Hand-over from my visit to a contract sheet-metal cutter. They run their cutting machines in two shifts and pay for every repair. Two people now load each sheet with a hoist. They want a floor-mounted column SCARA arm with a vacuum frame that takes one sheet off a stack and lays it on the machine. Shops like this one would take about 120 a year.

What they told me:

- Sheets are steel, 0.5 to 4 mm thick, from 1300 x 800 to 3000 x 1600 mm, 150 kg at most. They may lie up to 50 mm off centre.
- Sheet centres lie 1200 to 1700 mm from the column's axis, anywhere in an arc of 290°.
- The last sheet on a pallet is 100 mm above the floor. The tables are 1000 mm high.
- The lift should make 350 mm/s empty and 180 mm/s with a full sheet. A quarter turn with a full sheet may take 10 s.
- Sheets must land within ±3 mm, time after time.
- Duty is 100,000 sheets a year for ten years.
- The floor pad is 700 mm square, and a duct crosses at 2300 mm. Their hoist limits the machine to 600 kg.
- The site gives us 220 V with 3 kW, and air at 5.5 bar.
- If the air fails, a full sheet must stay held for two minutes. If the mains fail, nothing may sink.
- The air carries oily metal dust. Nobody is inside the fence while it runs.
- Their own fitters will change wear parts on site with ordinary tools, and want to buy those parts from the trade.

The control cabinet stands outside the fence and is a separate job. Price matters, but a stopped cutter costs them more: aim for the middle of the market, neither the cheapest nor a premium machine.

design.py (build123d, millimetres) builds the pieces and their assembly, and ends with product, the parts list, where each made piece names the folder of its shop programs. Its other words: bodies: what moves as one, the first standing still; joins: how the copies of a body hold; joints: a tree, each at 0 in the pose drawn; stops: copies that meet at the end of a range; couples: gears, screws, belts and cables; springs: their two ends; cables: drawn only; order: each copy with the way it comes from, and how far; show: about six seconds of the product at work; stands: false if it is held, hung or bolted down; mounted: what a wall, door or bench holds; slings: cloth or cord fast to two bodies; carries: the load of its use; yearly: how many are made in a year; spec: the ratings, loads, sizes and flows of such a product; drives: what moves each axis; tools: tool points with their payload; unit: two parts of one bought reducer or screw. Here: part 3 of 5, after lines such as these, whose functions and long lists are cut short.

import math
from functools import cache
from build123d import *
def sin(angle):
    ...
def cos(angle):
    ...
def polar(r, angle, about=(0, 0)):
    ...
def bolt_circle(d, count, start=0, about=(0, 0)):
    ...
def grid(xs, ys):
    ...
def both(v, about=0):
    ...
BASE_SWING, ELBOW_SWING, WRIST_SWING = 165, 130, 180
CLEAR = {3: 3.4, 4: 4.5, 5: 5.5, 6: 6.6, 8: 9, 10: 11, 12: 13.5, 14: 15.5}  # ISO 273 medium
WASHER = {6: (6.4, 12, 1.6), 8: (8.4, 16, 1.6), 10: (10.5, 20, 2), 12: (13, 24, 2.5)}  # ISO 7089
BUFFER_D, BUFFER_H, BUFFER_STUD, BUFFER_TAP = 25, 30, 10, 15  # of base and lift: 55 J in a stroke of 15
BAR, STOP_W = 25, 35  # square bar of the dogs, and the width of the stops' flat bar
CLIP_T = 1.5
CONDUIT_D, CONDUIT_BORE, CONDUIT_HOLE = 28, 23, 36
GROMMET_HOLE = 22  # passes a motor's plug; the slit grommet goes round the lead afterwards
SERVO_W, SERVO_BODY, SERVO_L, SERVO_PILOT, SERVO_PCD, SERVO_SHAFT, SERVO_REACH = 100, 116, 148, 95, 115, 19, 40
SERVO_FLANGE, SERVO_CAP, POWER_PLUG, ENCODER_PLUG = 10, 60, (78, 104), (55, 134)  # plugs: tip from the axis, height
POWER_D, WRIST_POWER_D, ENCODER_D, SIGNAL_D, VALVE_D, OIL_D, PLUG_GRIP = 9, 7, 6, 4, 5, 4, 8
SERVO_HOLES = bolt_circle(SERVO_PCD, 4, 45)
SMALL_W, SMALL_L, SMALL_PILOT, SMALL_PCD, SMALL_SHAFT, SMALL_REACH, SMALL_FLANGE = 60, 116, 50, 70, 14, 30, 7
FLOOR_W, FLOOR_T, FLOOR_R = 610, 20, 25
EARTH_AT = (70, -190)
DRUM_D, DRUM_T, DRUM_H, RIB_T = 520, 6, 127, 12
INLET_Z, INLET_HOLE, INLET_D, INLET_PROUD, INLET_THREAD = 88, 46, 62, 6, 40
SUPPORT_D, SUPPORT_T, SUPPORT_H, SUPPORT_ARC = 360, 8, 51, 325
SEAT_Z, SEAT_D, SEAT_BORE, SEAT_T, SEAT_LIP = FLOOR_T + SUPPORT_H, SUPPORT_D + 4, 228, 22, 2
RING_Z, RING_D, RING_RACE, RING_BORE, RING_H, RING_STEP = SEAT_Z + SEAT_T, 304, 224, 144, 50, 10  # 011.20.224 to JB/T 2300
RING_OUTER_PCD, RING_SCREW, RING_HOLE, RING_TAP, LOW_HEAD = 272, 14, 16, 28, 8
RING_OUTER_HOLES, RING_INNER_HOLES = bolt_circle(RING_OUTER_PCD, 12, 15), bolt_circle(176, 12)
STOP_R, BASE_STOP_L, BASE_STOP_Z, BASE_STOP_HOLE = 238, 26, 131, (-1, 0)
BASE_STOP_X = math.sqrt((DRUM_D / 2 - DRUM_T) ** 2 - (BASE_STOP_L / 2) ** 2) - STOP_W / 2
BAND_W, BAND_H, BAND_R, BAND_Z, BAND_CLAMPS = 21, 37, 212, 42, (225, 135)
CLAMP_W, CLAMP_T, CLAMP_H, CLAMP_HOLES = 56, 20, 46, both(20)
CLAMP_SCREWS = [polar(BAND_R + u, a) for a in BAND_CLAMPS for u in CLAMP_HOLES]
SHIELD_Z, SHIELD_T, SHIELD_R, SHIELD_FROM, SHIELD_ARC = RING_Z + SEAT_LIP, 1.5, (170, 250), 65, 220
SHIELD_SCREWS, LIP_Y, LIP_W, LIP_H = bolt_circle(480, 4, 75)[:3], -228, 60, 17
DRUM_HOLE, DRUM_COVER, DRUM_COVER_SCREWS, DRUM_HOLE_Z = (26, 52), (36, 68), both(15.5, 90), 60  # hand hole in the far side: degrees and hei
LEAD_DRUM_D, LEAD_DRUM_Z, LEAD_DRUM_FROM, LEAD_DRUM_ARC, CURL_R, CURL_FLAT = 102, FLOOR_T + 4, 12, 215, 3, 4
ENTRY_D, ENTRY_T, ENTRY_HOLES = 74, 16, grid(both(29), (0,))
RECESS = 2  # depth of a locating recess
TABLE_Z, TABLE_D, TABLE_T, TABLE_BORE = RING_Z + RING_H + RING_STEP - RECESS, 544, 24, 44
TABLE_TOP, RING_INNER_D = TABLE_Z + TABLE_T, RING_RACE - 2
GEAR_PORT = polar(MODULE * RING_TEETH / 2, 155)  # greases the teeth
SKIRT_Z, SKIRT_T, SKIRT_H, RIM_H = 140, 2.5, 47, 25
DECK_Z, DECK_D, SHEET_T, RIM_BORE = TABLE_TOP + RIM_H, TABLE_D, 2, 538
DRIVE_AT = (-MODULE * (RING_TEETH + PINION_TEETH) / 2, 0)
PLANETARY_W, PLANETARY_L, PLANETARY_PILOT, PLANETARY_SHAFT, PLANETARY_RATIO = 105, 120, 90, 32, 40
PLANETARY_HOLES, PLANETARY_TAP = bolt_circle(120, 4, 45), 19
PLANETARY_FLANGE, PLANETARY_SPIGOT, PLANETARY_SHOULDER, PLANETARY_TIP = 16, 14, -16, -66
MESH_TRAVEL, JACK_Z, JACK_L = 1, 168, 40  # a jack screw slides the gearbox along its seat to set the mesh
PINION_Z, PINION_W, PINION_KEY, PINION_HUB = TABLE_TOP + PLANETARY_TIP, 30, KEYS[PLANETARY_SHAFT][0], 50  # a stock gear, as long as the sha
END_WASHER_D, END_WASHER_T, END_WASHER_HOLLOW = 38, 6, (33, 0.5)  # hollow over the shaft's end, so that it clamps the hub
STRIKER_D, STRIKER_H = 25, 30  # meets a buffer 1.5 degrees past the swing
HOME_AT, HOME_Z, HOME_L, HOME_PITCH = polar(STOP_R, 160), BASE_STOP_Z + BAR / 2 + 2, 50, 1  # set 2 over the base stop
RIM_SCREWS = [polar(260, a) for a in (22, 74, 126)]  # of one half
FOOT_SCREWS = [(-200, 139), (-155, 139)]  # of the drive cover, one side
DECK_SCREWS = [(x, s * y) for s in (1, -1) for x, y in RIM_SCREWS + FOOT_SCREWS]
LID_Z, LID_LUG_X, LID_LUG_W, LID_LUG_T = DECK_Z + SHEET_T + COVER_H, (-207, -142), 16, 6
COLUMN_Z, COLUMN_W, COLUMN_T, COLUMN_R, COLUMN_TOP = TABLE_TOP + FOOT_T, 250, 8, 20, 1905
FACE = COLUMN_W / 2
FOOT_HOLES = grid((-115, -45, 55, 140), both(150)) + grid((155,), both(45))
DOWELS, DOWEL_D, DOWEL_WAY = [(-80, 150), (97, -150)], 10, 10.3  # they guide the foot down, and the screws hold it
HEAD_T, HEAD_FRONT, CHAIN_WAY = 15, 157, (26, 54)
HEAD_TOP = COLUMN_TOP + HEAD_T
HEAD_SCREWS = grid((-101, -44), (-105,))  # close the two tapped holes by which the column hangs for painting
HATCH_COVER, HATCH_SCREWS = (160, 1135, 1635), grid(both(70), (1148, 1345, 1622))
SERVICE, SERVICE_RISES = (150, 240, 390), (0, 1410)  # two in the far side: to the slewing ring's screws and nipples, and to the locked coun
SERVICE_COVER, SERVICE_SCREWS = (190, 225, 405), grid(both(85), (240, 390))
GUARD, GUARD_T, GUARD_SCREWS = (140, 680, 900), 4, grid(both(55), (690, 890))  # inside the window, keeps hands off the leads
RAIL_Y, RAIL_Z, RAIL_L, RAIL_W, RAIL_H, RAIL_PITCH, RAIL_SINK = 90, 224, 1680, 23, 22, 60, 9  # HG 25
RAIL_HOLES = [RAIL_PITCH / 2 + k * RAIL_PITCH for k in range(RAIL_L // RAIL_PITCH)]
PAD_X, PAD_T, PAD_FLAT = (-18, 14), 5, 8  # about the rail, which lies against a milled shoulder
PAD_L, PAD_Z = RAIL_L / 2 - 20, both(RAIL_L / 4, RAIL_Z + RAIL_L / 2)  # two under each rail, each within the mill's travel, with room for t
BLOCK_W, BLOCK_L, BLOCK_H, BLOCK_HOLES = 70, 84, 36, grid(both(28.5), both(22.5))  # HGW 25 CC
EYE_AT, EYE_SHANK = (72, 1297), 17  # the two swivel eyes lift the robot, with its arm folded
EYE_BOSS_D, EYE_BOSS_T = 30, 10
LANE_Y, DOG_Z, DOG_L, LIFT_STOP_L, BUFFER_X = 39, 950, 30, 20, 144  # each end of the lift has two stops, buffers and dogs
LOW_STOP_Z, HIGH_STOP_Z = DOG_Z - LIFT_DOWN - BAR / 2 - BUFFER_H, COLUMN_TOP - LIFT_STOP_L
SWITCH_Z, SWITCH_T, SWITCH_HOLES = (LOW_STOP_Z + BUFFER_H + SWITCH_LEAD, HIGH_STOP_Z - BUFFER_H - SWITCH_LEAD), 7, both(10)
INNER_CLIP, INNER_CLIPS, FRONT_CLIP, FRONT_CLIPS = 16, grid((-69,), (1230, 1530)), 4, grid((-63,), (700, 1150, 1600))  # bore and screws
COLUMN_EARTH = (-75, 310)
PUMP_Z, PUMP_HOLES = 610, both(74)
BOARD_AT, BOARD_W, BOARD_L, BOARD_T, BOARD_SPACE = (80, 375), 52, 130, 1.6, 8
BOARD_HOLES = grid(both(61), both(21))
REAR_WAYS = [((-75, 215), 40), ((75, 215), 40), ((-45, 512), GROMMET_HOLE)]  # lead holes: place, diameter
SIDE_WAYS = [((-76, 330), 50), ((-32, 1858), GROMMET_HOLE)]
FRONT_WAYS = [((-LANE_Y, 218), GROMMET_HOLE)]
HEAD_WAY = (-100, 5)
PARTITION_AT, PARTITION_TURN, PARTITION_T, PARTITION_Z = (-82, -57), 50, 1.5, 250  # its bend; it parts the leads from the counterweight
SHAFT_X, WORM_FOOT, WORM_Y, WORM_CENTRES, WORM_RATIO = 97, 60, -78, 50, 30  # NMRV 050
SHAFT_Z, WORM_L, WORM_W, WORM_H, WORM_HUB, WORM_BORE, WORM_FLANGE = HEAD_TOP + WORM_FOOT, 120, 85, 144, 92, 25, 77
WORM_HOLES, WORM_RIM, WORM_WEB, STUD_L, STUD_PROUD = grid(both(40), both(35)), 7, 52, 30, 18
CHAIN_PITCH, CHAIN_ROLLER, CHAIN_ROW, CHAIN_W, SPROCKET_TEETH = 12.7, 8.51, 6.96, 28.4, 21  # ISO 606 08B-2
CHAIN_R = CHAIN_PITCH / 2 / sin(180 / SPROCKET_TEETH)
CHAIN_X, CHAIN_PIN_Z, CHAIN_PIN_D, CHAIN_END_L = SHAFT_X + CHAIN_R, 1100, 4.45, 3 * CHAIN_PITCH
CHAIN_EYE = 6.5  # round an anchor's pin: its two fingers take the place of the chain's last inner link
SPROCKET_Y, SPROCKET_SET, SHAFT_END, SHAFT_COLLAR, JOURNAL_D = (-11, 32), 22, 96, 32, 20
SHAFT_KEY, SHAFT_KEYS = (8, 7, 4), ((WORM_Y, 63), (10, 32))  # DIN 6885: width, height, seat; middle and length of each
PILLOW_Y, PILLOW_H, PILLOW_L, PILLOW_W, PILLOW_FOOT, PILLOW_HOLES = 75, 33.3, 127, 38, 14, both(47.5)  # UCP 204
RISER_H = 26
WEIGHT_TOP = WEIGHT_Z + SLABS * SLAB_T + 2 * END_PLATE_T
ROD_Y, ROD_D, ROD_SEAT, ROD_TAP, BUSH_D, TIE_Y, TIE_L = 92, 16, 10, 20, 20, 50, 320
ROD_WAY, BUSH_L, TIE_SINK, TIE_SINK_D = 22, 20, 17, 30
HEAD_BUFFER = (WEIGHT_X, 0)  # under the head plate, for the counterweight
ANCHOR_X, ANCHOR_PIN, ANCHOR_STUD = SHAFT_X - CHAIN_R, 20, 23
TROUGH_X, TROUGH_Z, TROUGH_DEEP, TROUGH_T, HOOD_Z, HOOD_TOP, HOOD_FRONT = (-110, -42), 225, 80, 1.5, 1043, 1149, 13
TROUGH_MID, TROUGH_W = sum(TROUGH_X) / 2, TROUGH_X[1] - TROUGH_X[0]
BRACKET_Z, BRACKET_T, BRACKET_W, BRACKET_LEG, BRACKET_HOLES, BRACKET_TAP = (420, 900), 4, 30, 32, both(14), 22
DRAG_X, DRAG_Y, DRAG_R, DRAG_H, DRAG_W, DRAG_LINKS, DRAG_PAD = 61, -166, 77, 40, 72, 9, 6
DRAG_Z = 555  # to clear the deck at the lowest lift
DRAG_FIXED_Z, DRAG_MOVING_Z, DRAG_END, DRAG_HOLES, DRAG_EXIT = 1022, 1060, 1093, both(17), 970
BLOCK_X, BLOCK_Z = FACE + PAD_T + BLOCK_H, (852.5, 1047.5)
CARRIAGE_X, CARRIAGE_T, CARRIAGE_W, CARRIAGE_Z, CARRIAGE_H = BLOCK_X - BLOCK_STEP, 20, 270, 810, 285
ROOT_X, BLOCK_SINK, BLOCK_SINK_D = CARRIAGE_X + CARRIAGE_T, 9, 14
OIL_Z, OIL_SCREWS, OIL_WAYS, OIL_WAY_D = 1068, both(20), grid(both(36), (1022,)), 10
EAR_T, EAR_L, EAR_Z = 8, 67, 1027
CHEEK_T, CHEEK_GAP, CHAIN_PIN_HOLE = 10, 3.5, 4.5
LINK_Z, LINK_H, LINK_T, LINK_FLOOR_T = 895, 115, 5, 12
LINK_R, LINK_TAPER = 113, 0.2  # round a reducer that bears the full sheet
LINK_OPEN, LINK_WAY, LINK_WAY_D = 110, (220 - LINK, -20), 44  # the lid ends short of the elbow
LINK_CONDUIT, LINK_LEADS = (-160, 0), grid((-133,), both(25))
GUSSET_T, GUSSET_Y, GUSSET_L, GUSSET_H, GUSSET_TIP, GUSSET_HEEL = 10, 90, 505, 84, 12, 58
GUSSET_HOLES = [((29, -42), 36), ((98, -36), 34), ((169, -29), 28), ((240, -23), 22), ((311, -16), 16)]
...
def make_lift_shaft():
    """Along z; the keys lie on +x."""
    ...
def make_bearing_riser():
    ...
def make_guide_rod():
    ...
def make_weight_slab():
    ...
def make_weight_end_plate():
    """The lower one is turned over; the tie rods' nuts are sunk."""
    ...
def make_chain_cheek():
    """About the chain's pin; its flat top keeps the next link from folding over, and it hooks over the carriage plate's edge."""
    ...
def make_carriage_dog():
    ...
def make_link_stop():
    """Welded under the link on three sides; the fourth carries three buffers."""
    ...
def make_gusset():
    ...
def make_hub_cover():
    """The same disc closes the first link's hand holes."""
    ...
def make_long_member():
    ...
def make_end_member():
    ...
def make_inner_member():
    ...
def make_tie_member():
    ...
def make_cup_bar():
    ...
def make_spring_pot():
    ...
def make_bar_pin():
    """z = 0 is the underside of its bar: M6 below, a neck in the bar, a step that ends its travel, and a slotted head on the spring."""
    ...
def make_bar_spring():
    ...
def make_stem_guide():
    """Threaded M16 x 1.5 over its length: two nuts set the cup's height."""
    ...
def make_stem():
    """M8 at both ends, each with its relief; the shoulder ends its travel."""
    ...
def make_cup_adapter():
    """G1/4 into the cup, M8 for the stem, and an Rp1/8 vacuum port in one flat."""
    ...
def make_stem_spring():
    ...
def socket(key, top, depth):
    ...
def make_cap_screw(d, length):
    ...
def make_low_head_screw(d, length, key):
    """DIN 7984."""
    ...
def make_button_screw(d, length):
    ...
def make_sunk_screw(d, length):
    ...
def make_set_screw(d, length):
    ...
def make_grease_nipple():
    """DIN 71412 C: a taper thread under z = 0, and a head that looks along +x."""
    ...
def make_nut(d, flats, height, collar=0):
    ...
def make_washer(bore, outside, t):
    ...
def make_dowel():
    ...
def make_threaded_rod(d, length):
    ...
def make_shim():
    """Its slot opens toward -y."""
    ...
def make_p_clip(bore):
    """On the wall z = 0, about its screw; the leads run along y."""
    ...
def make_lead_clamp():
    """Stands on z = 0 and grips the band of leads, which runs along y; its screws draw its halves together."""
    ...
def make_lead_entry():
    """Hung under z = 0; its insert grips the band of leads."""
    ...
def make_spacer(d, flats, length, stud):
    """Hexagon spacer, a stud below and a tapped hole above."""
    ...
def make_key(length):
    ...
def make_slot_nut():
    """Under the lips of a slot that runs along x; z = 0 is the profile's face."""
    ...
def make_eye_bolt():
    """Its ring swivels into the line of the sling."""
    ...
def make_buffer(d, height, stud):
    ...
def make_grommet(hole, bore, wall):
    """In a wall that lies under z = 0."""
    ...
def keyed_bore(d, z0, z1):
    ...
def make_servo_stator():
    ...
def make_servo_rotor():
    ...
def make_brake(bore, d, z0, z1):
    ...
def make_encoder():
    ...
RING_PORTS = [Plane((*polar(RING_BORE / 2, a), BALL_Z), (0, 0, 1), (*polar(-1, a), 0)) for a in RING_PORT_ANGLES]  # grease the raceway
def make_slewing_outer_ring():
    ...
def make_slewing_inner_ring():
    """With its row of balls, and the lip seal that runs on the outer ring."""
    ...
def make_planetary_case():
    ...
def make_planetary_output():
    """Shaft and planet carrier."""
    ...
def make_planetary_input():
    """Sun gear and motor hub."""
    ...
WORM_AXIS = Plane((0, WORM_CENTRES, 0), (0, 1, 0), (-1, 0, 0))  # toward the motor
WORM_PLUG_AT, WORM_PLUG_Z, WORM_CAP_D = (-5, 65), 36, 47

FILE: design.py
def make_worm_case():
    """About its output axis, z; y is up."""
    top = WORM_H - WORM_FOOT
    with BuildPart() as p:
        with BuildSketch():
            with Locations((0, -WORM_FOOT)):
                RectangleRounded(WORM_L, WORM_H, 3, align=(Align.CENTER, Align.MIN))
        extrude(amount=WORM_W / 2, both=True)
        for z in ((-WORM_W / 2, -WORM_WEB / 2), (WORM_WEB / 2, WORM_W / 2)):
            block(both(WORM_L / 2 - WORM_RIM), (WORM_RIM - WORM_FOOT, top - WORM_RIM), z, Mode.SUBTRACT)
        disc(88, *both(WORM_W / 2 - 4))
        disc(15, 0, WORM_PLUG_Z, [WORM_PLUG_AT])
        block((WORM_L / 2 - 4, WORM_L / 2), (8 - WORM_FOOT, 22), both(WORM_W / 2 - 14), Mode.SUBTRACT)
        disc(64, WORM_RIM - WORM_L / 2, WORM_FLANGE - 10, on=WORM_AXIS)
        with BuildSketch(WORM_AXIS.offset(WORM_FLANGE)):
            RectangleRounded(SERVO_W, SERVO_W, 8)
        extrude(amount=-12)
        disc(SERVO_PILOT + 0.04, WORM_FLANGE - 4, WORM_FLANGE, on=WORM_AXIS, mode=Mode.SUBTRACT)
        disc(30.1, -50, WORM_FLANGE, on=WORM_AXIS, mode=Mode.SUBTRACT)
        disc(36, -30, 30, on=WORM_AXIS, mode=Mode.SUBTRACT)
        disc(WORM_CAP_D, -WORM_L / 2, 2 - WORM_L / 2, on=WORM_AXIS, mode=Mode.SUBTRACT)
        holes(SERVO_HOLES, 8, WORM_AXIS.offset(WORM_FLANGE), 12)
        disc(76, -14, 14, mode=Mode.SUBTRACT)
        holes([(0, 0)], 40.1)
        for y in (top, -WORM_FOOT):
            holes(WORM_HOLES, 8.5, Plane((0, y, 0), (1, 0, 0), (0, y, 0)), WORM_RIM)
    return p.part


def make_worm_cover():
    """The scalloped bearing cover on each side."""
    with BuildPart() as p:
        with BuildSketch():
            Circle(46)
            with PolarLocations(42.5, 12):
                Circle(8)
            Circle(24, mode=Mode.SUBTRACT)
        extrude(amount=6)
        holes(bolt_circle(85, 12), 6, level(6), 4)
        with BuildSketch(level(6)):
            Circle(36)
            Circle(31, mode=Mode.SUBTRACT)
        extrude(amount=-1.5, mode=Mode.SUBTRACT)
    return p.part


def make_worm_seal():
    with BuildPart() as p:
        revolve(section([(21.5, 1.5), (24.3, 1.5), (24.3, 5.5), (21.5, 5.5), (19.5, 4.5), (19.5, 2.5)]), Axis.Z)
    return p.part


def make_worm_plug():
    """The head of the oil plug."""
    with BuildPart() as p:
        revolve(section(broken((0, 0), (6, 0), (6, 4, 0.6), (0, 4))), Axis.Z)
        socket(5, 4, 3)
    return p.part


def make_worm_cap():
    """Closes the worm's far bearing."""
    with BuildPart() as p:
        revolve(section(broken((0, 0), (WORM_CAP_D / 2, 0), (WORM_CAP_D / 2, 2, 0.6), (0, 2))), Axis.Z)
    return p.part


def make_worm_wheel():
    """On its hollow shaft."""
    with BuildPart() as p:
        disc(40, -WORM_HUB / 2, WORM_HUB / 2)
        disc(70, -13.9, 13.9)
        holes([(0, 0)], WORM_BORE)
        block((0, WORM_BORE / 2 + 3.3), both(SHAFT_KEY[0] / 2), both(WORM_HUB), Mode.SUBTRACT)
    return p.part


def make_worm():
    """z = 0 is the motor's face."""
    with BuildPart() as p:
        end, middle = -WORM_FLANGE - 49.9, -WORM_FLANGE
        revolve(section([(0, end), (15, end), (15, middle - 29.9), (17, middle - 29.9), (17, middle - 24), (14, middle - 24), (14, middle + 24), (17, middle + 24), (17, middle + 29.9), (15, middle + 29.9), (15, -6), (0, -6)]), Axis.Z)
        keyed_bore(SERVO_SHAFT, -SERVO_REACH, 0)
    return p.part


def races(r, z0, z1, depth):
    """Two opposed bearing races on a radius r, from z0 to z1."""
    return [(r, z0), (r - depth, z0 + depth), (r - depth, z1 - depth), (r, z1)]


def make_elbow_reducer_case():
    """z = 0 is the underside of its flange."""
    top = RV_FLANGE + RV_COLLAR
    with BuildPart() as p:
        bore = races(RV_OUTPUT / 2 + 0.1, -12, top - 6, 6)
        revolve(section(broken((bore[0][0], -20), (RV_PILOT / 2, -20, 1), (RV_PILOT / 2, 0), (RV_D / 2, 0), (RV_D / 2, RV_FLANGE), (RV_PILOT / 2, RV_FLANGE), (RV_PILOT / 2, top, 1), (bore[0][0], top), *bore[::-1])), Axis.Z)
        revolve(section(tube_section(RV_RING, RV_D, *RV_GROOVE)), Axis.Z, mode=Mode.SUBTRACT)
        holes(RV_CASE_HOLES, CLEAR[8])
    return p.part


def make_elbow_reducer_output():
    """Output flange, carrier and cycloid discs; it is open right through."""
    top = RV_FLANGE + RV_COLLAR
    with BuildPart() as p:
        revolve(section(broken((10, -RV_DROP), (RV_OUTPUT / 2, -RV_DROP, 1), *races(RV_OUTPUT / 2, -12.1, top - 5.9, 6), (RV_OUTPUT / 2, top), (18, top), (18, 8), (10, 8))), Axis.Z)
        holes(RV_OUTPUT_HOLES, 10, UNDER.offset(RV_DROP), 21)
    return p.part


def make_elbow_input_gear():
    """z = 0 is the motor's face."""
    with BuildPart() as p:
        revolve(section([(3.3, -INPUT_GEAR_L), (9, -INPUT_GEAR_L), (9, -56), (17, -50), (17, -6), (3.3, -6)]), Axis.Z)
        keyed_bore(SERVO_SHAFT, -SERVO_REACH, 0)
    return p.part


def ring_groove(bore, z0, z1):
    revolve(section(tube_section(bore - 0.5, bore + 2 * WAVE_CORD + 0.5, z0, z1)), Axis.Z, mode=Mode.SUBTRACT)


def make_wrist_reducer_case():
    """The crossed roller bearing's outer ring, and the hat-shaped flexspline that is screwed to it; z = 0 is its underside."""
    r, hat = WAVE_OUTPUT / 2 + 0.1, WAVE_BORE / 2 - 0.3
    with BuildPart() as p:
        flexspline = [(hat - 0.8, WAVE_H), (hat - 0.8, 2 - WAVE_DROP), (hat, 2 - WAVE_DROP), (hat, WAVE_H - 1.5)]
        revolve(section(broken((r, 0), (WAVE_D / 2, 0, 0.5), (WAVE_D / 2, WAVE_H, 0.5), *flexspline, (r, WAVE_H - 1.5), (r, 14), (r + 5, 9), (r, 4))), Axis.Z)
        ring_groove(WAVE_RING, WAVE_H - WAVE_GROOVE, WAVE_H)
        holes(WAVE_CASE_HOLES, CLEAR[4])
    return p.part


def make_wrist_reducer_output():
    """Circular spline, and the bearing's inner ring."""
    r = WAVE_OUTPUT / 2
    with BuildPart() as p:
        revolve(section(broken((WAVE_BORE / 2, -WAVE_DROP), (r, -WAVE_DROP, 0.5), (r, 4.1), (r + 4.9, 9), (r, 13.9), (r, WAVE_H - 3), (WAVE_BORE / 2, WAVE_H - 3))), Axis.Z)
        ring_groove(OUTPUT_RING, -WAVE_DROP, WAVE_GROOVE - WAVE_DROP)
        holes(WAVE_OUTPUT_HOLES, 4, UNDER.offset(WAVE_DROP), WAVE_TAP)
    return p.part


def make_wave_generator():
    """z = 0 is the motor's face."""
    with BuildPart() as p:
        revolve(section([(2.75, -GENERATOR_L), (WAVE_BORE / 2 - 1.5, -GENERATOR_L), (WAVE_BORE / 2 - 1.5, 9 - GENERATOR_L), (12, 9 - GENERATOR_L), (12, -8), (2.75, -8)]), Axis.Z)
        keyed_bore(SMALL_SHAFT, -SMALL_REACH, 0)
    return p.part


# ---- Bought: lift


def rail_outline(play):
    half = RAIL_W / 2 + play
    flank = [(half, 0), (half, 6), (half - 3, 9), (half - 3, 13), (half, 16), (half, 19 + play), (half - 3, RAIL_H + play)]
    with BuildSketch(Plane.XZ) as s:
        Polygon(*flank, *[(-u, v) for u, v in flank[::-1]], align=None)
    return s.sketch


def make_guide_rail():
    with BuildPart() as p:
        extrude(rail_outline(0), RAIL_L, (0, 1, 0))
        holes(grid((0,), RAIL_HOLES), 7)
        holes(grid((0,), RAIL_HOLES), 11, level(RAIL_H), RAIL_SINK)
    return p.part


def make_guide_block():
    """z = 0 is the underside of its rail."""
    with BuildPart() as p:
        block(both(24), both(BLOCK_L / 2), (5.5, BLOCK_H - 1))
        block(both(BLOCK_W / 2), both(29), (BLOCK_H - 14, BLOCK_H))
        extrude(rail_outline(0.05), BLOCK_L, both=True, mode=Mode.SUBTRACT)
        holes(BLOCK_HOLES, 8)
    return p.part


def make_sprocket():
    """Along z, with its keyway on +x and its set screw opposite."""
    tip = CHAIN_R + 3.5
    with BuildPart() as p:
        for row in both(CHAIN_ROW):
            with BuildSketch(level(row)):
                Circle(tip)
                with PolarLocations(CHAIN_R, SPROCKET_TEETH):
                    Circle(CHAIN_ROLLER / 2 + 0.1, mode=Mode.SUBTRACT)
                    Polygon((-1.8, -3.9), (4.5, -6.8), (4.5, 6.8), (-1.8, 3.9), align=None, mode=Mode.SUBTRACT)
            extrude(amount=3.5, both=True)
        disc(64, *SPROCKET_Y)
        holes([(0, 0)], WORM_BORE)
        block((0, WORM_BORE / 2 + 3.3), both(SHAFT_KEY[0] / 2), SPROCKET_Y, Mode.SUBTRACT)
        holes([(0, SPROCKET_SET)], 6, Plane((-32, 0, 0), (0, -1, 0), (-1, 0, 0)), 32)
    return p.part


def make_pillow_block():
    """About its axis, z; y is up."""
    with BuildPart() as p:
        block(both(PILLOW_L / 2), (-PILLOW_H, PILLOW_FOOT - PILLOW_H), both(PILLOW_W / 2))
        with BuildSketch():
            Circle(32)
            Polygon((-37, -PILLOW_H), (37, -PILLOW_H), (31, 6), (-31, 6), align=None)
        extrude(amount=11, both=True)
        revolve(section([(0, -20), (14.6, -20), (14.6, -5), (21, -5), (21, 5), (14.6, 5), (14.6, 20), (0, 20)]), Axis.Z, mode=Mode.SUBTRACT)
        holes([(0, u) for u in PILLOW_HOLES], 13, Plane.ZX)
    return p.part

def make_pillow_insert():
    """Inner ring and balls, with a set screw on -x."""
    with BuildPart() as p:
        revolve(section([(JOURNAL_D / 2, -12.7), (14.5, -12.7), (14.5, -4.9), (20.9, -4.9), (20.9, 4.9), (14.5, 4.9), (14.5, 20), (JOURNAL_D / 2, 20)]), Axis.Z)
        holes([(0, 15.5)], 6, Plane((-15, 0, 0), (0, -1, 0), (-1, 0, 0)), 15)
    return p.part


def make_chain_end():
    """The chain's last three links, upward from the anchor's pin; they pivot, and the chain's pull keeps them in line"""
    joints = [(0, k * CHAIN_PITCH) for k in range(4)]
    with BuildPart() as p:
        for k, rows in enumerate(((-13.4, 0, 13.4), (-11.8, -2.1, 2.1, 11.8), (-13.4, 0, 13.4))):
            for y in rows:
                with BuildSketch(Plane.XZ.offset(y)):
                    with Locations(*joints[k : k + 2]):
                        Circle(5.8)
                    with Locations(joints[k]):
                        Rectangle(8.6, CHAIN_PITCH, align=(Align.CENTER, Align.MIN))
                extrude(amount=0.8, both=True)
        disc(CHAIN_ROLLER, -CHAIN_W / 2 + 1, CHAIN_W / 2 - 1, joints[1:], Plane.XZ)
        holes(joints[:1], CHAIN_PIN_HOLE, Plane.XZ)
    return p.part


PIN_GRIP = CHAIN_W + 0.2


def make_chain_pin():
    r = CHAIN_PIN_D / 2
    with BuildPart() as p:
        revolve(section([(0, 1.5), (3.5, 1.5), (3.5, 0), (r, 0), (r, -PIN_GRIP), (1.6, -PIN_GRIP), (1.6, -PIN_GRIP - 0.65), (r, -PIN_GRIP - 0.65), (r, -PIN_GRIP - 2), (0, -PIN_GRIP - 2)]), Axis.Z)
    return p.part


def make_pin_clip():
    with BuildPart() as p:
        disc(7, 0, 0.6)
        holes([(0, 0)], 3.2)
        block((0, 4), both(1.35), (0, 1), Mode.SUBTRACT)
    return p.part


def make_chain_anchor():
    with BuildPart() as p:
        block(both(CHAIN_EYE), both(CHEEK_GAP / 2 + CHEEK_T), (6, ANCHOR_PIN + CHAIN_EYE))
        block(both(CHAIN_EYE), both(CHEEK_GAP / 2), both(CHAIN_EYE, ANCHOR_PIN), Mode.SUBTRACT)
        disc(12, -ANCHOR_STUD, 6)
        holes([(0, ANCHOR_PIN)], CHAIN_PIN_HOLE, Plane.XZ)
    return p.part


def make_weight_bush():
    with BuildPart() as p:
        revolve(section(broken((ROD_D / 2 + 0.05, -BUSH_L), (BUSH_D / 2, -BUSH_L, 0.5), (BUSH_D / 2, 0), (13, 0), (13, 3), (ROD_D / 2 + 0.05, 3, 0.5))), Axis.Z)
    return p.part


DRAG_PITCH, DRAG_T, DRAG_EYE = 2 * DRAG_R * sin(22.5), 1.5, 9
DRAG_EYES = [(s * (DRAG_R + DRAG_H / 2 - DRAG_EYE), z - DRAG_Z) for s, z in ((-1, DRAG_FIXED_Z), (1, DRAG_MOVING_Z))]


def drag_joints(grow):
    """The drag chain's pivots about the middle of its loop, from the fixed end; grow moves them outward."""
    r, loop = DRAG_R + grow, [polar(DRAG_R + grow / cos(22.5), a) for a in (225, 270, 315)]
    strand = [k * DRAG_PITCH for k in range(DRAG_LINKS + 1)]
    return [(-r, z) for z in strand[::-1]] + loop + [(r, z) for z in strand[:-1]] + [(r, DRAG_END - DRAG_Z)]


def make_drag_chain():
    """Side plates and cross bars of 22 links, as one piece"""
    t, pivots, outer, inner = DRAG_T, drag_joints(0), drag_joints(DRAG_H / 2), drag_joints(-DRAG_H / 2)
    with BuildPart() as p:
        for z in (-DRAG_W / 2, DRAG_W / 2 - t):
            with BuildSketch(level(z)):
                Polygon(*outer, *inner[::-1], align=None)
                with Locations(*pivots[1:-1], *DRAG_EYES):
                    Circle(3, mode=Mode.SUBTRACT)
                with Locations(*inner[1:-1]):
                    Rectangle(4, 4, 45, mode=Mode.SUBTRACT)
            extrude(amount=t, dir=(0, 0, 1))
        with BuildSketch():
            for line in (drag_joints(DRAG_H / 2 - t), drag_joints(t - DRAG_H / 2)):
                for a, b in zip(line, line[1:]):
                    x, z = (a[0] + b[0]) / 2, (a[1] + b[1]) / 2
                    if all(math.dist((x, z), gap) > DRAG_PITCH / 2 for gap in (*DRAG_EYES, (DRAG_R + DRAG_H / 2, DRAG_EXIT - DRAG_Z))):
                        with Locations(Location((x, z), math.degrees(math.atan2(b[1] - a[1], b[0] - a[0])))):
                            Rectangle(0.55 * math.dist(a, b), t)
        extrude(amount=DRAG_W / 2 - t, both=True)
    return p.part


def make_drag_chain_bracket():
    """z = 0 is the face that is screwed down; two pins stand in the side plates' last eyes."""
    inside = DRAG_W / 2 - DRAG_T
    with BuildPart() as p:
        block(both(inside), both(9), (-DRAG_PAD - 3, -DRAG_PAD))
        for xs in ((-inside, 3 - inside), (inside - 3, inside)):
            block(xs, both(9), (-DRAG_PAD - 14, -DRAG_PAD))
        for z0, z1 in ((-DRAG_W / 2, -inside), (inside, DRAG_W / 2)):
            disc(6, z0, z1, [(0, -DRAG_PAD - DRAG_EYE)], Plane.YZ)
        disc(11, -DRAG_PAD, 0, grid(DRAG_HOLES, (0,)))
        holes(grid(DRAG_HOLES, (0,)), 5)
    return p.part


# The conduit from the drag chain into the first gusset hole: corners of its centre line, and their radius
GUSSETS = [Pos(ROOT_X, s * GUSSET_Y, LINK_Z) * Rot(0, 0, -s * LINK_TAPER) * Pos(GUSSET_T / 2 * sin(LINK_TAPER), GUSSET_T / 2) * NEAR for s in (-1, 1)]
ROOT_BEND, GUSSET_WAY = 42, (GUSSETS[0] * Pos(*GUSSET_HOLES[0][0])).position
ROOT_LEG = [(GUSSET_WAY.X + (GUSSET_WAY.Y - y) * sin(LINK_TAPER) / cos(LINK_TAPER), y, GUSSET_WAY.Z) for y in (DRAG_Y, -72, LINK_WAY[1])]
ROOT_WAY = [(DRAG_X + DRAG_R + DRAG_H / 2 + 4, DRAG_Y, DRAG_EXIT), (*ROOT_LEG[0][:2], DRAG_EXIT), *ROOT_LEG[:2]]


def make_root_conduit():
    """About its start."""
    with BuildPart() as p:
        with BuildLine() as way:
            FilletPolyline(*[Vector(c) - Vector(ROOT_WAY[0]) for c in ROOT_WAY], radius=ROOT_BEND)
        with BuildSketch(Plane.YZ):
            Circle(CONDUIT_D / 2)
            Circle(CONDUIT_BORE / 2 + 1, mode=Mode.SUBTRACT)
        sweep(path=way.line)
    return p.part


# ---- Bought: electrics, lubrication and vacuum


def make_base_connector():
    with BuildPart() as p:
        revolve(section(broken((0, -13), (INLET_THREAD / 2, -13), (INLET_THREAD / 2, 0), (25, 0), (25, 6, 1), (21, 6), (21, 12, 1), (0, 12))), Axis.Z)
    return p.part


def make_earth_lug():
    with BuildPart() as p:
        disc(12, 0, 1)
        block(both(3), (-20, 0), (0, 1))
        block(both(3), (-20, -10), (0, 6))
        holes([(0, 0)], 6.4)
    return p.part


def make_home_switch():
    """M12 x 1 barrel; its face is z = 0, and its lock nut lies on the turntable."""
    with BuildPart() as p:
        disc(12, 0, HOME_L)
        with BuildSketch(level(TABLE_TOP - HOME_Z)):
            RegularPolygon(8.5, 6, major_radius=False)
        extrude(amount=4)
    return p.part


def make_limit_switch():
    with BuildPart() as p:
        block(both(10), both(16), (0, SWITCH_T))
        holes(grid((0,), SWITCH_HOLES), CLEAR[4])
        holes(grid((0,), SWITCH_HOLES), 8, level(SWITCH_T), 3)
    return p.part


def make_lubricator_head():
    """On the wall z = 0, y up from the tank's rim: bracket, lid, pump housing with its panel, gauge, and the suction tube with its strainer."""
    with BuildPart() as p:
        block(both(82), (-6, 40), (0, 4))
        block(both(72), (-6, 8), (4, 92))
        block((-66, 18), (8, 76), (18, 84))
        disc(26, 8, 34, [(26, 45)], Plane.ZX)
        block((-58, 10), (22, 68), (84, 85.5))
        disc(8, 85.5, 88, grid((-44, -24, -4), (32,)))
        disc(24, -60, -6, [(54, -20)], Plane.ZX)
        disc(7, -62, -6, [(54, 38)], Plane.ZX)
        disc(20, -68, -58, [(54, 38)], Plane.ZX)
        holes(grid(PUMP_HOLES, (PUMP_SCREWS[0][1] - PUMP_Z,)), CLEAR[6], level(4), 4)
    return p.part


def make_lubricator_tank():
    with BuildPart() as p:
        with BuildSketch(Plane.ZX.offset(-6)):
            with Locations((55, 0)):
                RectangleRounded(62, 132, 10)
        extrude(amount=-70)
        with BuildSketch(Plane.ZX.offset(-6)):
            with Locations((55, 0)):
                RectangleRounded(56, 126, 7)
        extrude(amount=-67, mode=Mode.SUBTRACT)
    return p.part


def make_lubricator_cap():
    with BuildPart() as p:
        revolve(section(broken((0, 0), (17, 0), (17, 12, 3), (0, 12))), Axis.Z)
    return p.part


OIL_OUTLETS = (-12, -4, 4, 12)


def make_oil_distributor():
    with BuildPart() as p:
        block(both(26), both(8), (0, 14))
        disc(6, 14, 22, grid(OIL_OUTLETS, (0,)))
        disc(8, 8, 14, [(8, 0)], Plane.ZX)
        holes(grid(OIL_SCREWS, (0,)), CLEAR[5])
    return p.part


def make_beacon_base():
    with BuildPart() as p:
        revolve(section(broken((15, 0), (44, 0), (44, 4, 1), (33, 4), (33, 38), (30, 38), (30, 8), (15, 8))), Axis.Z)
        holes(BEACON_HOLES, CLEAR[4])
    return p.part


def make_beacon_board():
    """The LED column that stands inside the lens."""
    with BuildPart() as p:
        disc(58, 8, 10)
        block(both(9), both(9), (10, 90))
    return p.part


def make_beacon_lens():
    with BuildPart() as p:
        with BuildSketch(Plane.XZ):
            with BuildLine():
                Polyline((28, 116), (31, 111), (33, 48), (34, 47), (34, 38), (31, 38), (29, 110), (27, 114))
                RadiusArc((27, 114), (0, 120), -70)
                Line((0, 120), (0, 122))
                RadiusArc((0, 122), (28, 116), 72)
            make_face()
        revolve(axis=Axis.Z)
    return p.part


def make_end_cap():
    with BuildPart() as p:
        with BuildSketch():
            RectangleRounded(PROFILE_W, PROFILE_H, 2)
        extrude(amount=CAP_T)
        disc(CORE_D - 0.1, -8, 0, grid((0,), CORES))
        for z in (-7, -5, -3):  # barbs of 7.2, drawn as they sit crushed in the cores
            disc(CORE_D + 0.09, z, z + 1, grid((0,), CORES))
    return p.part


def make_cup():
    """z = 0 is the top of its plate. It seals at 94 across, and the sheet lies on two rings of cleats."""
    r = CUP_D / 2
    with BuildPart() as p:
        revolve(section([(10, -5), (35, -5), (38, -7), (38, -14), (41, -16), (r, 1 - CUP_H), (r, -CUP_H), (r - 3, -CUP_H), (39, -18.5), (37, -15), (10, -15)]), Axis.Z)
        for bore in (32, 56):
            for k in range(4):
                sector(bore, bore + 8, -19, -15, 90 * k + 10, 70)
    return p.part


def make_cup_plate():
    with BuildPart() as p:
        revolve(section(broken((G14 / 2, -12), (10, -12), (10, -5), (27, -5), (27, 0, 1.5), (G14 / 2, 0))), Axis.Z)
    return p.part


def make_push_in_fitting():
    """R1/8, for tube of 8."""
    seat = FITTING_L - 13
    with BuildPart() as p:
        revolve(section([(2, -FITTING_STUD), (R18 / 2, -FITTING_STUD), (R18 / 2, 1), (6.5, 1), (6.5, FITTING_L), (TUBE_D / 2, FITTING_L), (TUBE_D / 2, seat), (2, seat)]), Axis.Z)
    return p.part


@cache
def make_tee(run=-TEE_ARM, lug=0, branch=True):
    """Push-in tee on z = 0: the run along x, the branch toward -y, and a lug for its screw. With a short run it is an elbow, with no branch a union."""
    with BuildPart() as p:
        disc(14, run, TEE_ARM, [(0, TEE_PROUD)], Plane.YZ)
        block((lug - 7, 7), (-5, TEE_LUG + 7), (0, LUG_T))
        block(both(7), both(5), (0, TEE_PROUD))
        if branch:
            disc(13, 0, TEE_ARM, [(0, TEE_PROUD)], Plane.XZ)
            disc(TUBE_D, TUBE_D / 2 + 1, TEE_ARM, [(0, TEE_PROUD)], Plane.XZ, Mode.SUBTRACT)
            disc(TUBE_D - 2, 0, TEE_ARM, [(0, TEE_PROUD)], Plane.XZ, Mode.SUBTRACT)
        disc(TUBE_D, -TEE_ARM if run == -TEE_ARM else -TUBE_D / 2, TEE_ARM, [(0, TEE_PROUD)], Plane.YZ, Mode.SUBTRACT)
        holes([(lug, TEE_LUG)], CLEAR[6])
    return p.part


def make_pressure_switch():
    """On a push-in tee; its lead leaves at the top."""
    with BuildPart() as p:
        add(make_tee())
        disc(10, TEE_PROUD + 5, TEE_PROUD + 12)
        block(both(10), (-14, 8), (TEE_PROUD + 12, AIR_SWITCH_L))
    return p.part


EJECTOR_END, EJECTOR_LEAD = EJECTOR_L / 2 + 10, 13


def make_ejector():
    """Hung under z = 0: air comes in on +x, over the two valves; the vacuum port is on -x, over its switch and filter."""
    port = [(0, -PROFILE_H / 2)]
    with BuildPart() as p:
        block(both(EJECTOR_L / 2), both(EJECTOR_W / 2), (20 - EJECTOR_H, 0))
        for xs in ((26, 48), (2, 24), (-46, -10)):
            block(xs, both(EJECTOR_W / 2 - 2), (-EJECTOR_H, 20 - EJECTOR_H))
        disc(14, 0, EJECTOR_END, port, Plane.YZ)
        disc(19, -EJECTOR_END, 0, port, Plane.YZ)
        for end in both(EJECTOR_END - PLUG_GRIP / 2):
            disc(TUBE_D, *both(PLUG_GRIP / 2, end), port, Plane.YZ, Mode.SUBTRACT)
        holes(grid(EJECTOR_HOLES, (0,)), 4, depth=10)
    return p.part


def make_vacuum_reservoir():
    """Hung under z = 0, along x; the three-way fitting under it has its branch toward -y."""
    axis, port = [(0, -TANK_DROP)], [(0, -TANK_PORT)]
    with BuildPart() as p:
        disc(TANK_D, *both(TANK_L / 2), axis, Plane.YZ)
        fillet(p.edges().filter_by(GeomType.CIRCLE), 4)
        disc(14, -TANK_PORT, -TANK_DROP)
        disc(TANK_D - 3, *both(TANK_L / 2 - 3), axis, Plane.YZ, Mode.SUBTRACT)
        disc(14, -12, 0, grid(TANK_HOLES, (0,)))
        disc(15, -TEE_ARM, TEE_ARM, port, Plane.YZ)
        disc(13, 0, TEE_ARM, port, Plane.XZ)
        disc(TUBE_D, -TEE_ARM, TEE_ARM, port, Plane.YZ, Mode.SUBTRACT)
        disc(TUBE_D, TUBE_D / 2 + 1, TEE_ARM, port, Plane.XZ, Mode.SUBTRACT)
        disc(TUBE_D - 2, 0, TEE_ARM, port, Plane.XZ, Mode.SUBTRACT)
        disc(TUBE_D - 3, -TANK_PORT, -TANK_DROP, mode=Mode.SUBTRACT)
        holes(grid(TANK_HOLES, (0,)), 5, depth=9)
    return p.part


# ---- Where the groups stand


def at(x=0, y=0, z=0):
    return Pos(x, y, z)


BASE_DRIVE = at(*DRIVE_AT, TABLE_TOP)
WORM = at(SHAFT_X, WORM_Y, SHAFT_Z) * NEAR
LIFT_AXIS = at(SHAFT_X, 0, SHAFT_Z) * Rot(-90, 0, 0)
PILLOW = at(SHAFT_X, PILLOW_Y, SHAFT_Z) * NEAR
SERVOS = [  # base, lift, elbow
    BASE_DRIVE * at(z=PLANETARY_L),
    WORM * WORM_AXIS.offset(WORM_FLANGE).location * Rot(0, 0, -90),
    TIP * at(z=RV_Z + RV_FLANGE + ELBOW_ADAPTER_H) * Rot(0, 0, -90),
]
WRIST_SERVO = HAND * at(z=WRIST_ADAPTER_Z + WRIST_ADAPTER_H)
ELBOW_ADAPTER_AT = TIP * at(z=RV_Z + RV_FLANGE)
END_WASHERS = [at(*DRIVE_AT, PINION_Z) * DOWN, WORM * at(z=WORM_HUB / 2)]
CHAIN_ENDS = [at(CHAIN_X, 0, CHAIN_PIN_Z), at(ANCHOR_X, 0, WEIGHT_TOP + ANCHOR_PIN)]
LIFT_STOPS = [at(FACE + STOP_W / 2, y, z) * turn for z, turn in ((LOW_STOP_Z, at()), (HIGH_STOP_Z, DOWN)) for y in both(LANE_Y)]
LIFT_BUFFERS = [stop * at(*LIFT_STOP_HOLE) for stop in LIFT_STOPS] + [at(*HEAD_BUFFER, COLUMN_TOP) * DOWN]
CONDUIT_ELBOW = HAND * at(*WRIST_CONDUIT, ARM_TOP) * Rot(0, 0, CONDUIT_ELBOW_TURN)
LINK_STOPS = [TIP * Rot(0, 0, s * (ELBOW_SWING + ELBOW_OVERRUN)) * at(ELBOW_STOP_R, s * (BAR + ELBOW_BUFFER_H), LINK_Z - ELBOW_STOP_H) * Rot(0, 0, 90 - 90 * s) for s in (1, -1)]
EYES = [at(EYE_AT[0], 0, EYE_AT[1]) * turn * at(z=FACE) for turn in (NEAR, FAR)]
EARTHS = [at(*EARTH_AT, FLOOR_T), at(-FACE, *COLUMN_EARTH) * BACK]
CLIPS = [at(COLUMN_T - FACE, y, z) * FRONT for y, z in INNER_CLIPS], [at(FACE, y, z) * FRONT * Rot(0, 0, 180) for y, z in FRONT_CLIPS]
TROUGH = at(TROUGH_MID, -FACE - TROUGH_DEEP, TROUGH_Z)
PUMP = at(-FACE, 0, PUMP_Z) * BACK
BOARD = at(-FACE - BOARD_SPACE, *BOARD_AT) * BACK * Rot(0, 0, 90)
BEACON = HAND * at(*BEACON_AT, ARM_TOP)
FRAME_MID = FRAME_Z + PROFILE_H / 2
SIDES = [WRIST * at(-FRAME_W / 2) * BACK, WRIST * at(FRAME_W / 2) * FRONT]  # the long members' outer faces
CUP_PLACES = [WRIST * at(x, y) for x, y in CUPS]
PORTS = [place * at(z=NIPPLE_Z) * Rot(0, 0, 180 * (y in (CROSS_Y[0], CROSS_Y[3]))) for place, (x, y) in zip(CUP_PLACES, CUPS)]
INNER_SIDES = [WRIST * turn * at(z=INNER_Y + PROFILE_W / 2) for turn in (NEAR, FAR)]  # the inner members' outer faces
TUBE_ROWS = [(side * at(y=FRAME_Z), s * TEE_Y, both(UNION_Y), CORNER_Y) for s, side in zip((-1, 1), SIDES)]  # face; tee, unions and elbows along it
TUBE_ROWS += [(side * at(y=FRAME_MID), TEE_X, (UNION_X,), CORNER_X) for side in INNER_SIDES]
SUPPLY_TEE = WRIST * at(TIE_X - PROFILE_W / 2, 0, FRAME_MID) * BACK
TEES = [row * at(tee) for row, tee, *_ in TUBE_ROWS]
UNIONS = [row * at(u) for row, _, unions, _ in TUBE_ROWS for u in unions]
CORNERS = [row * at(s * end) * Rot(0, 0, -45 - 45 * s) for row, *_, end in TUBE_ROWS for s in (-1, 1)]
TUBE_LUGS = [row * at(u, TEE_LUG) for row, tee, unions, end in TUBE_ROWS for u in (tee, *unions, *both(end + TEE_LUG))] + [SUPPLY_TEE * at(0, TEE_LUG)]
PLATE_NUTS = [WRIST * at(x, y, FRAME_TOP) * Rot(0, 0, 90 * (y == 0)) for x, y in ADAPTER_SCREWS]
HANGER = WRIST * at(*HANGER_AT, FRAME_Z)
SLOT_NUTS = PLATE_NUTS + TUBE_LUGS + [HANGER * DOWN * Rot(0, 0, 90)]
POTS = [WRIST * at(x, y, CUP_BAR_Z) for y in CROSS_Y for x in both(POT_X)]
GREASE_NIPPLES = [at(z=RING_Z) * port.location for port in RING_PORTS] + [at(*GEAR_PORT, TABLE_TOP) * Rot(0, 0, 90)]
FRAME_SCREWS = [WRIST * at(0, s * (INNER_Y + PROFILE_W / 2 - SLOT_DEEP), FRAME_MID) * turn * at(x, z) for s, turn in ((-1, NEAR), (1, FAR)) for x, z in grid(both(TIE_X), CORES)]
FRAME_SCREWS += [side * at(y, FRAME_MID + z, -SLOT_DEEP) for side in SIDES for y, z in grid(CROSS_Y, CORES)]
REAR_HOLES = [COLUMN_BACK.location * at(-y, z) for (y, z), _ in REAR_WAYS]
WALL_GROMMETS = [REAR_HOLES[2], COLUMN_NEAR.location * at(*SIDE_WAYS[1][0]), COLUMN_FRONT.location * at(*FRONT_WAYS[0][0])]
LID_GROMMETS = [TIP * at(*p, LINK_Z + LINK_H) for p in LINK_LEADS] + [BEACON]
CONDUIT_GROMMETS = [TIP * at(*LINK_CONDUIT, LINK_Z + LINK_H), HAND * at(*ARM_CONDUIT, ARM_TOP)]
COLUMN = at(z=COLUMN_Z)


def spots(points, z, frame=Location(), turn=Location()):
    return [frame * at(x, y, z) * turn for x, y in points]


if __name__ == "__main__":
    cap, button, sunk = make_cap_screw, make_button_screw, make_sunk_screw
    rib, deck, pad, rod, slab, end_plate = make_drum_rib(), make_deck(), make_rail_pad(), make_guide_rod(), make_weight_slab(), make_weight_end_plate()
    end_washer, link_stop, bracket, cheek, dog, gusset = make_end_washer(), make_link_stop(), make_trough_bracket(), make_chain_cheek(), make_carriage_dog(), make_gusset()
    long_member, end_member, inner_member, tie_member, cup_bar = make_long_member(), make_end_member(), make_inner_member(), make_tie_member(), make_cup_bar()
    guide, stem, cup_adapter, spring, cup, cup_plate, fitting = make_stem_guide(), make_stem(), make_cup_adapter(), make_stem_spring(), make_cup(), make_cup_plate(), make_push_in_fitting()
    stator, rotor, brake, rail, guide_block, buffer, dowel = make_servo_stator(), make_servo_rotor(), make_brake(21, 72, 82, 106), make_guide_rail(), make_guide_block(), make_buffer(BUFFER_D, BUFFER_H, 8), make_dowel()
    worm_cover, worm_seal, chain_end, chain_pin, clip, bush = make_worm_cover(), make_worm_seal(), make_chain_end(), make_chain_pin(), make_pin_clip(), make_weight_bush()
    eye_boss, eye_bolt, limit_switch, slot_nut, end_cap, ejector = make_eye_boss(), make_eye_bolt(), make_limit_switch(), make_slot_nut(), make_end_cap(), make_ejector()
    drag_bracket, earth_lug, shim, elbow_buffer = make_drag_chain_bracket(), make_earth_lug(), make_shim(), make_buffer(ELBOW_BUFFER_D, ELBOW_BUFFER_H, 4)
    ring_screw, nipple, lid_lug, hub_cover = make_low_head_screw(RING_SCREW, 70, 10), make_grease_nipple(), make_lid_lug(), make_hub_cover()
    lift_stop, service_cover, lead_clamp = make_lift_stop(), make_service_cover(), make_lead_clamp()
    pot, bar_pin, bar_spring, reservoir = make_spring_pot(), make_bar_pin(), make_bar_spring(), make_vacuum_reservoir()
    washer = {d: make_washer(*sizes) for d, sizes in WASHER.items()}
    assembly = Compound(children=[
        at() * make_floor_plate(),  # Floor plate-1
        at(z=FLOOR_T) * make_drum(),  # Drum-1
        *[Rot(0, 0, a) * at(DRUM_D / 2, RIB_T / 2, FLOOR_T) * NEAR * rib for a in range(45, 360, 90)],  # Drum rib
        at(z=FLOOR_T) * Rot(0, 0, 270 - SUPPORT_ARC / 2) * make_ring_support(),  # Ring support-1
        at(z=SEAT_Z) * make_ring_seat(),  # Ring seat-1
        at(0, -DRUM_D / 2, INLET_Z) * NEAR * make_inlet_boss(),  # Inlet boss-1
        at(0, -DRUM_D / 2 - INLET_PROUD, INLET_Z) * NEAR * make_base_connector(),  # Base connector-1
        *[s * earth_lug for s in EARTHS],  # Earth lug
        *[s * at(z=1) * cap(6, 10) for s in EARTHS],  # Earth screw
        *[Rot(0, 0, a) * at(BAND_R, 0, FLOOR_T) * lead_clamp for a in BAND_CLAMPS],  # Lead clamp
        *[s * cap(6, 60) for s in spots(CLAMP_SCREWS, FLOOR_T + CLAMP_H)],  # Lead clamp screw
        *[s * make_spacer(5, 8, SHIELD_Z - FLOOR_T, 8) for s in spots(SHIELD_SCREWS, FLOOR_T)],  # Shield spacer
        at(z=SHIELD_Z) * make_lead_shield(),  # Lead shield-1
        at(z=DRUM_HOLE_Z - DRUM_COVER[1] / 2) * Rot(0, 0, DRUM_COVER_FROM) * make_drum_cover(),  # Drum cover-1
        *[s * button(5, 10) for s in spots(SHIELD_SCREWS, SHIELD_Z + SHIELD_T) + [at(z=FLOOR_T) * face.offset(SHEET_T).location for face in DRUM_FACES]],  # Pedestal screw, thread lock
        at(BASE_STOP_X, BASE_STOP_L / 2, BASE_STOP_Z) * NEAR * make_base_stop(),  # Base stop-1
        *[at(BASE_STOP_X + BASE_STOP_HOLE[0], 0, BASE_STOP_Z) * turn * at(z=BASE_STOP_L / 2) * buffer for turn in (NEAR, FAR)],  # Base buffer
        at(z=RING_Z) * make_slewing_outer_ring(),  # Slewing ring outer-1
        *[s * ring_screw for s in spots(RING_OUTER_HOLES, RING_Z + RING_H)],  # Ring screw

        at(z=RING_Z) * make_slewing_inner_ring(),  # Slewing ring inner-1
        at(z=TABLE_Z) * make_turntable(),  # Turntable-1
        at(z=SKIRT_Z) * make_skirt(),  # Skirt-1
        at(z=TABLE_TOP) * make_deck_rim(),  # Deck rim-1
        at(z=LEAD_DRUM_Z) * Rot(0, 0, LEAD_DRUM_FROM) * make_lead_drum(),  # Lead drum-1
        at(z=TABLE_Z + RECESS) * make_lead_entry(),  # Lead entry-1
        *[s * cap(5, 35) for s in spots(ENTRY_HOLES, TABLE_TOP)],  # Lead entry screw
        *[s * cap(RING_SCREW, 45) for s in spots(RING_INNER_HOLES, TABLE_TOP)],  # Turntable screw

        at(-STOP_R, 0, TABLE_Z - STRIKER_H) * make_base_striker(),  # Base striker-1
        *[s * nipple for s in GREASE_NIPPLES],  # Grease nipple
        at(*HOME_AT, HOME_Z) * make_home_switch(),  # Home switch-1
        BASE_DRIVE * make_planetary_case(),  # Planetary gearbox case-1
        BASE_DRIVE * make_planetary_output(),  # Planetary gearbox output-1
        BASE_DRIVE * make_planetary_input(),  # Planetary gearbox input-1
        *[s * cap(8, 30) for s in spots(PLANETARY_HOLES, PLANETARY_FLANGE, BASE_DRIVE)],  # Planetary screw
        at(z=TABLE_Z) * JACK_FACE.offset(JACK_L - JACK_DEEP).location * make_set_screw(8, JACK_L),  # Jack screw, thread lock-1
        at(*DRIVE_AT, PINION_Z) * make_pinion(),  # Pinion-1
        *[s * end_washer for s in END_WASHERS],  # End washer
        *[s * at(z=END_WASHER_T) * sunk(8, 20) for s in END_WASHERS],  # Shaft screw, thread lock
        *[s * stator for s in SERVOS],  # Servo stator
        *[s * rotor for s in SERVOS],  # Servo rotor
        *[s * brake for s in SERVOS],  # Servo brake
        *[s * at(z=120) * make_encoder() for s in SERVOS],  # Servo encoder
        *[s * cap(8, 20) for servo in SERVOS for s in spots(SERVO_HOLES, SERVO_FLANGE, servo)],  # Servo screw
        *[s * make_spacer(5, 8, DECK_Z - TABLE_TOP, 8) for s in spots(DECK_SCREWS, TABLE_TOP)],  # Deck spacer
        *[s * deck for s in (at(z=DECK_Z), at(z=DECK_Z + SHEET_T) * DOWN)],  # Deck
        *[s * button(5, 10) for s in spots(RIM_SCREWS + [flip(p) for p in RIM_SCREWS], DECK_Z + SHEET_T)],  # Cover screw, thread lock
        at(z=DECK_Z + SHEET_T) * make_drive_cover(),  # Drive cover-1
        at(z=LID_Z) * make_drive_cover_lid(),  # Drive cover lid-1
        *[s * lid_lug for s in spots(LID_SCREWS, LID_Z - LID_LUG_T)],  # Lid lug
        *[s * button(5, 10) for s in spots(FOOT_SCREWS + [flip(p) for p in FOOT_SCREWS], DECK_Z + 2 * SHEET_T)],  # Cover screw, thread lock

        at(z=TABLE_TOP) * make_column_foot(),  # Column foot-1
        COLUMN * make_column(),  # Column-1
        at(z=COLUMN_TOP) * make_head_plate(),  # Head plate-1
        *[s * cap(8, 12) for s in spots(HEAD_SCREWS, HEAD_TOP)],  # Head screw
        at(z=PARTITION_Z) * make_lead_partition(),  # Lead partition-1
        *[s * dowel for s in spots(DOWELS, COLUMN_Z - 30)],  # Dowel
        *[s * cap(10, 35) for s in spots(FOOT_HOLES, COLUMN_Z)],  # Foot screw
        *[at(FACE, s * RAIL_Y, z) * FRONT * Rot(0, 0, 90 - 90 * s) * pad for s, z in grid((-1, 1), PAD_Z)],  # Rail pad
        *[at(FACE + PAD_T, y, RAIL_Z) * FRONT * rail for y in both(RAIL_Y)],  # Guide rail
        *[at(FACE + PAD_T, y, z) * FRONT * guide_block for y, z in grid(both(RAIL_Y), BLOCK_Z)],  # Guide block
        *[s * cap(6, 25) for s in spots(RAIL_SCREWS, FACE + PAD_T + RAIL_H - RAIL_SINK, FRONT)],  # Rail screw
        *[s * lift_stop for s in LIFT_STOPS],  # Lift stop
        *[s * buffer for s in LIFT_BUFFERS],  # Buffer
        *[at(FACE, -LANE_Y, z) * FRONT * limit_switch for z in SWITCH_Z],  # Limit switch
        *[s * button(4, 12) for s in spots(SWITCH_SCREWS, FACE + SWITCH_T - 3, FRONT)],  # Small screw
        at(-FACE, 0, HATCH_COVER[1]) * BACK * make_hatch_cover(),  # Hatch cover-1
        *[s * button(5, 10) for s in spots(HATCH_SCREWS, FACE + SHEET_T, BACK)],  # Cover screw, thread lock
        *[at(0, FACE, SERVICE_COVER[1] + rise) * FAR * service_cover for rise in SERVICE_RISES],  # Service cover
        at(COLUMN_T - FACE, 0, GUARD[1]) * FRONT * make_window_guard(),  # Window guard-1
        *[s * button(4, 12) for s in spots(GUARD_SCREWS, FACE, BACK)],  # Guard screw
        *[s * eye_boss for s in EYES],  # Eye boss
        *[s * at(z=EYE_BOSS_T) * Rot(0, 0, 55) * eye_bolt for s in EYES],  # Eye bolt
        *[COLUMN * s * make_grommet(GROMMET_HOLE, 11, COLUMN_T) for s in WALL_GROMMETS],  # Wall grommet
        *[COLUMN * s * make_grommet(REAR_WAYS[0][1], 34, COLUMN_T) for s in REAR_HOLES[:2]],  # Rear grommet
        COLUMN * COLUMN_NEAR.location * at(*SIDE_WAYS[0][0]) * make_grommet(SIDE_WAYS[0][1], 44, COLUMN_T),  # Side grommet-1
        at(*HEAD_WAY, HEAD_TOP) * make_grommet(GROMMET_HOLE, 7, HEAD_T),  # Head grommet-1
        *[s * make_p_clip(INNER_CLIP) for s in CLIPS[0]],  # Motor lead clip
        *[s * make_p_clip(FRONT_CLIP) for s in CLIPS[1]],  # Switch lead clip
        *[s * at(z=CLIP_T) * button(4, 8) for s in CLIPS[0] + CLIPS[1]],  # Clip screw
        PUMP * make_lubricator_head(),  # Lubricator head-1
        PUMP * make_lubricator_tank(),  # Lubricator tank-1
        PUMP * at(48, 8, 66) * Rot(-90, 0, 0) * make_lubricator_cap(),  # Lubricator cap-1
        *[s * button(6, 12) for s in spots(PUMP_SCREWS, FACE + 4, BACK)],  # Bracket screw
        *[s * make_spacer(3, 5.5, BOARD_SPACE, 6) for s in spots(BOARD_HOLES, -BOARD_SPACE, BOARD)],  # Board spacer
        BOARD * make_junction_board(),  # Junction board-1
        *[s * cap(3, 6) for s in spots(BOARD_HOLES, BOARD_T, BOARD)],  # Board screw

        *[at(TROUGH_MID, -FACE, z) * Rot(0, 0, 180) * bracket for z in BRACKET_Z],  # Trough bracket
        *[s * button(5, 10) for s in spots(BRACKET_SCREWS, FACE + BRACKET_T, NEAR)],  # Cover screw, thread lock
        TROUGH * make_trough(),  # Trough-1
        at(TROUGH_X[0] + HOOD_W / 2, -FACE - TROUGH_DEEP, HOOD_Z) * make_hood(),  # Trough hood-1
        *[TROUGH * at(0, y, z) * turn * at(z=TROUGH_W / 2) * button(4, 6) for turn in (BACK, FRONT) for y, z in TROUGH_SCREWS],  # Short screw, thread lock
        at(DRAG_X, DRAG_Y, DRAG_Z) * NEAR * make_drag_chain(),  # Drag chain-1
        *[s * drag_bracket for s in (at(TROUGH_X[1], DRAG_Y, DRAG_FIXED_Z) * BACK, at(CARRIAGE_X, DRAG_Y, DRAG_MOVING_Z) * FRONT)],  # Drag chain bracket
        *[TROUGH * at(TROUGH_W / 2 - TROUGH_T, y, z) * BACK * button(5, 10) for y, z in TROUGH_CHAIN_SCREWS],  # Cover screw, thread lock
        *[at(CARRIAGE_X + EAR_T, DRAG_Y + v, DRAG_MOVING_Z) * FRONT * cap(5, 16) for v in DRAG_HOLES],  # Drag chain screw
        *[s * button(5, 10) for s in spots(LID_SCREWS, LID_Z + SHEET_T) + spots(SERVICE_TAPS, FACE + SHEET_T, FAR)],  # Cover screw, thread lock

        WORM * make_worm_case(),  # Worm gearbox case-1
        *[WORM * turn * at(z=WORM_W / 2 - 4) * worm_cover for turn in (at(), DOWN)],  # Worm gearbox cover
        *[WORM * turn * at(z=WORM_W / 2 - 4) * worm_seal for turn in (at(), DOWN)],  # Worm gearbox seal
        WORM * at(*WORM_PLUG_AT, WORM_PLUG_Z) * make_worm_plug(),  # Worm gearbox plug-1
        WORM * WORM_AXIS.offset(2 - WORM_L / 2).location * DOWN * make_worm_cap(),  # Worm gearbox cap-1
        WORM * make_worm_wheel(),  # Worm wheel-1
        SERVOS[1] * make_worm(),  # Worm-1
        *[s * make_threaded_rod(8, STUD_L) for s in spots(WORM_SCREWS, HEAD_TOP + STUD_PROUD)],  # Gearbox stud, thread lock
        *[s * make_nut(8, 13, 6.8, 2.4) for s in spots(WORM_SCREWS, HEAD_TOP + WORM_RIM, turn=Rot(0, 0, 90))],  # Gearbox nut
        LIFT_AXIS * make_lift_shaft(),  # Lift shaft-1
        LIFT_AXIS * at(WORM_BORE / 2 - SHAFT_KEY[2], 0, SHAFT_KEYS[0][0]) * FRONT * make_key(SHAFT_KEYS[0][1]),  # Wheel key-1
        LIFT_AXIS * at(WORM_BORE / 2 - SHAFT_KEY[2], 0, SHAFT_KEYS[1][0]) * FRONT * make_key(SHAFT_KEYS[1][1]),  # Sprocket key-1
        LIFT_AXIS * make_sprocket(),  # Sprocket-1
        LIFT_AXIS * at(-SHAFT_SEAT - 16, 0, SPROCKET_SET) * BACK * make_set_screw(6, 16),  # Sprocket set screw, thread lock-1
        at(SHAFT_X, PILLOW_Y, HEAD_TOP) * make_bearing_riser(),  # Bearing riser-1
        *[s * shim for s in spots(PILLOW_SCREWS, HEAD_TOP + RISER_H)],  # Bearing shim
        PILLOW * make_pillow_block(),  # Pillow block-1
        PILLOW * make_pillow_insert(),  # Pillow block insert-1
        PILLOW * at(-JOURNAL_D / 2 - 6, 0, 15.5) * BACK * make_set_screw(6, 6),  # Insert set screw, thread lock-1
        *[s * washer[10] for s in spots(PILLOW_SCREWS, SHAFT_Z - PILLOW_H + PILLOW_FOOT)],  # Pillow block washer
        *[s * cap(10, 55) for s in spots(PILLOW_SCREWS, SHAFT_Z - PILLOW_H + PILLOW_FOOT + WASHER[10][2])],  # Pillow block screw
        *[s * chain_end for s in CHAIN_ENDS],  # Lift chain end
        *[s * NEAR * at(z=CHAIN_W / 2) * chain_pin for s in CHAIN_ENDS],  # Chain pin
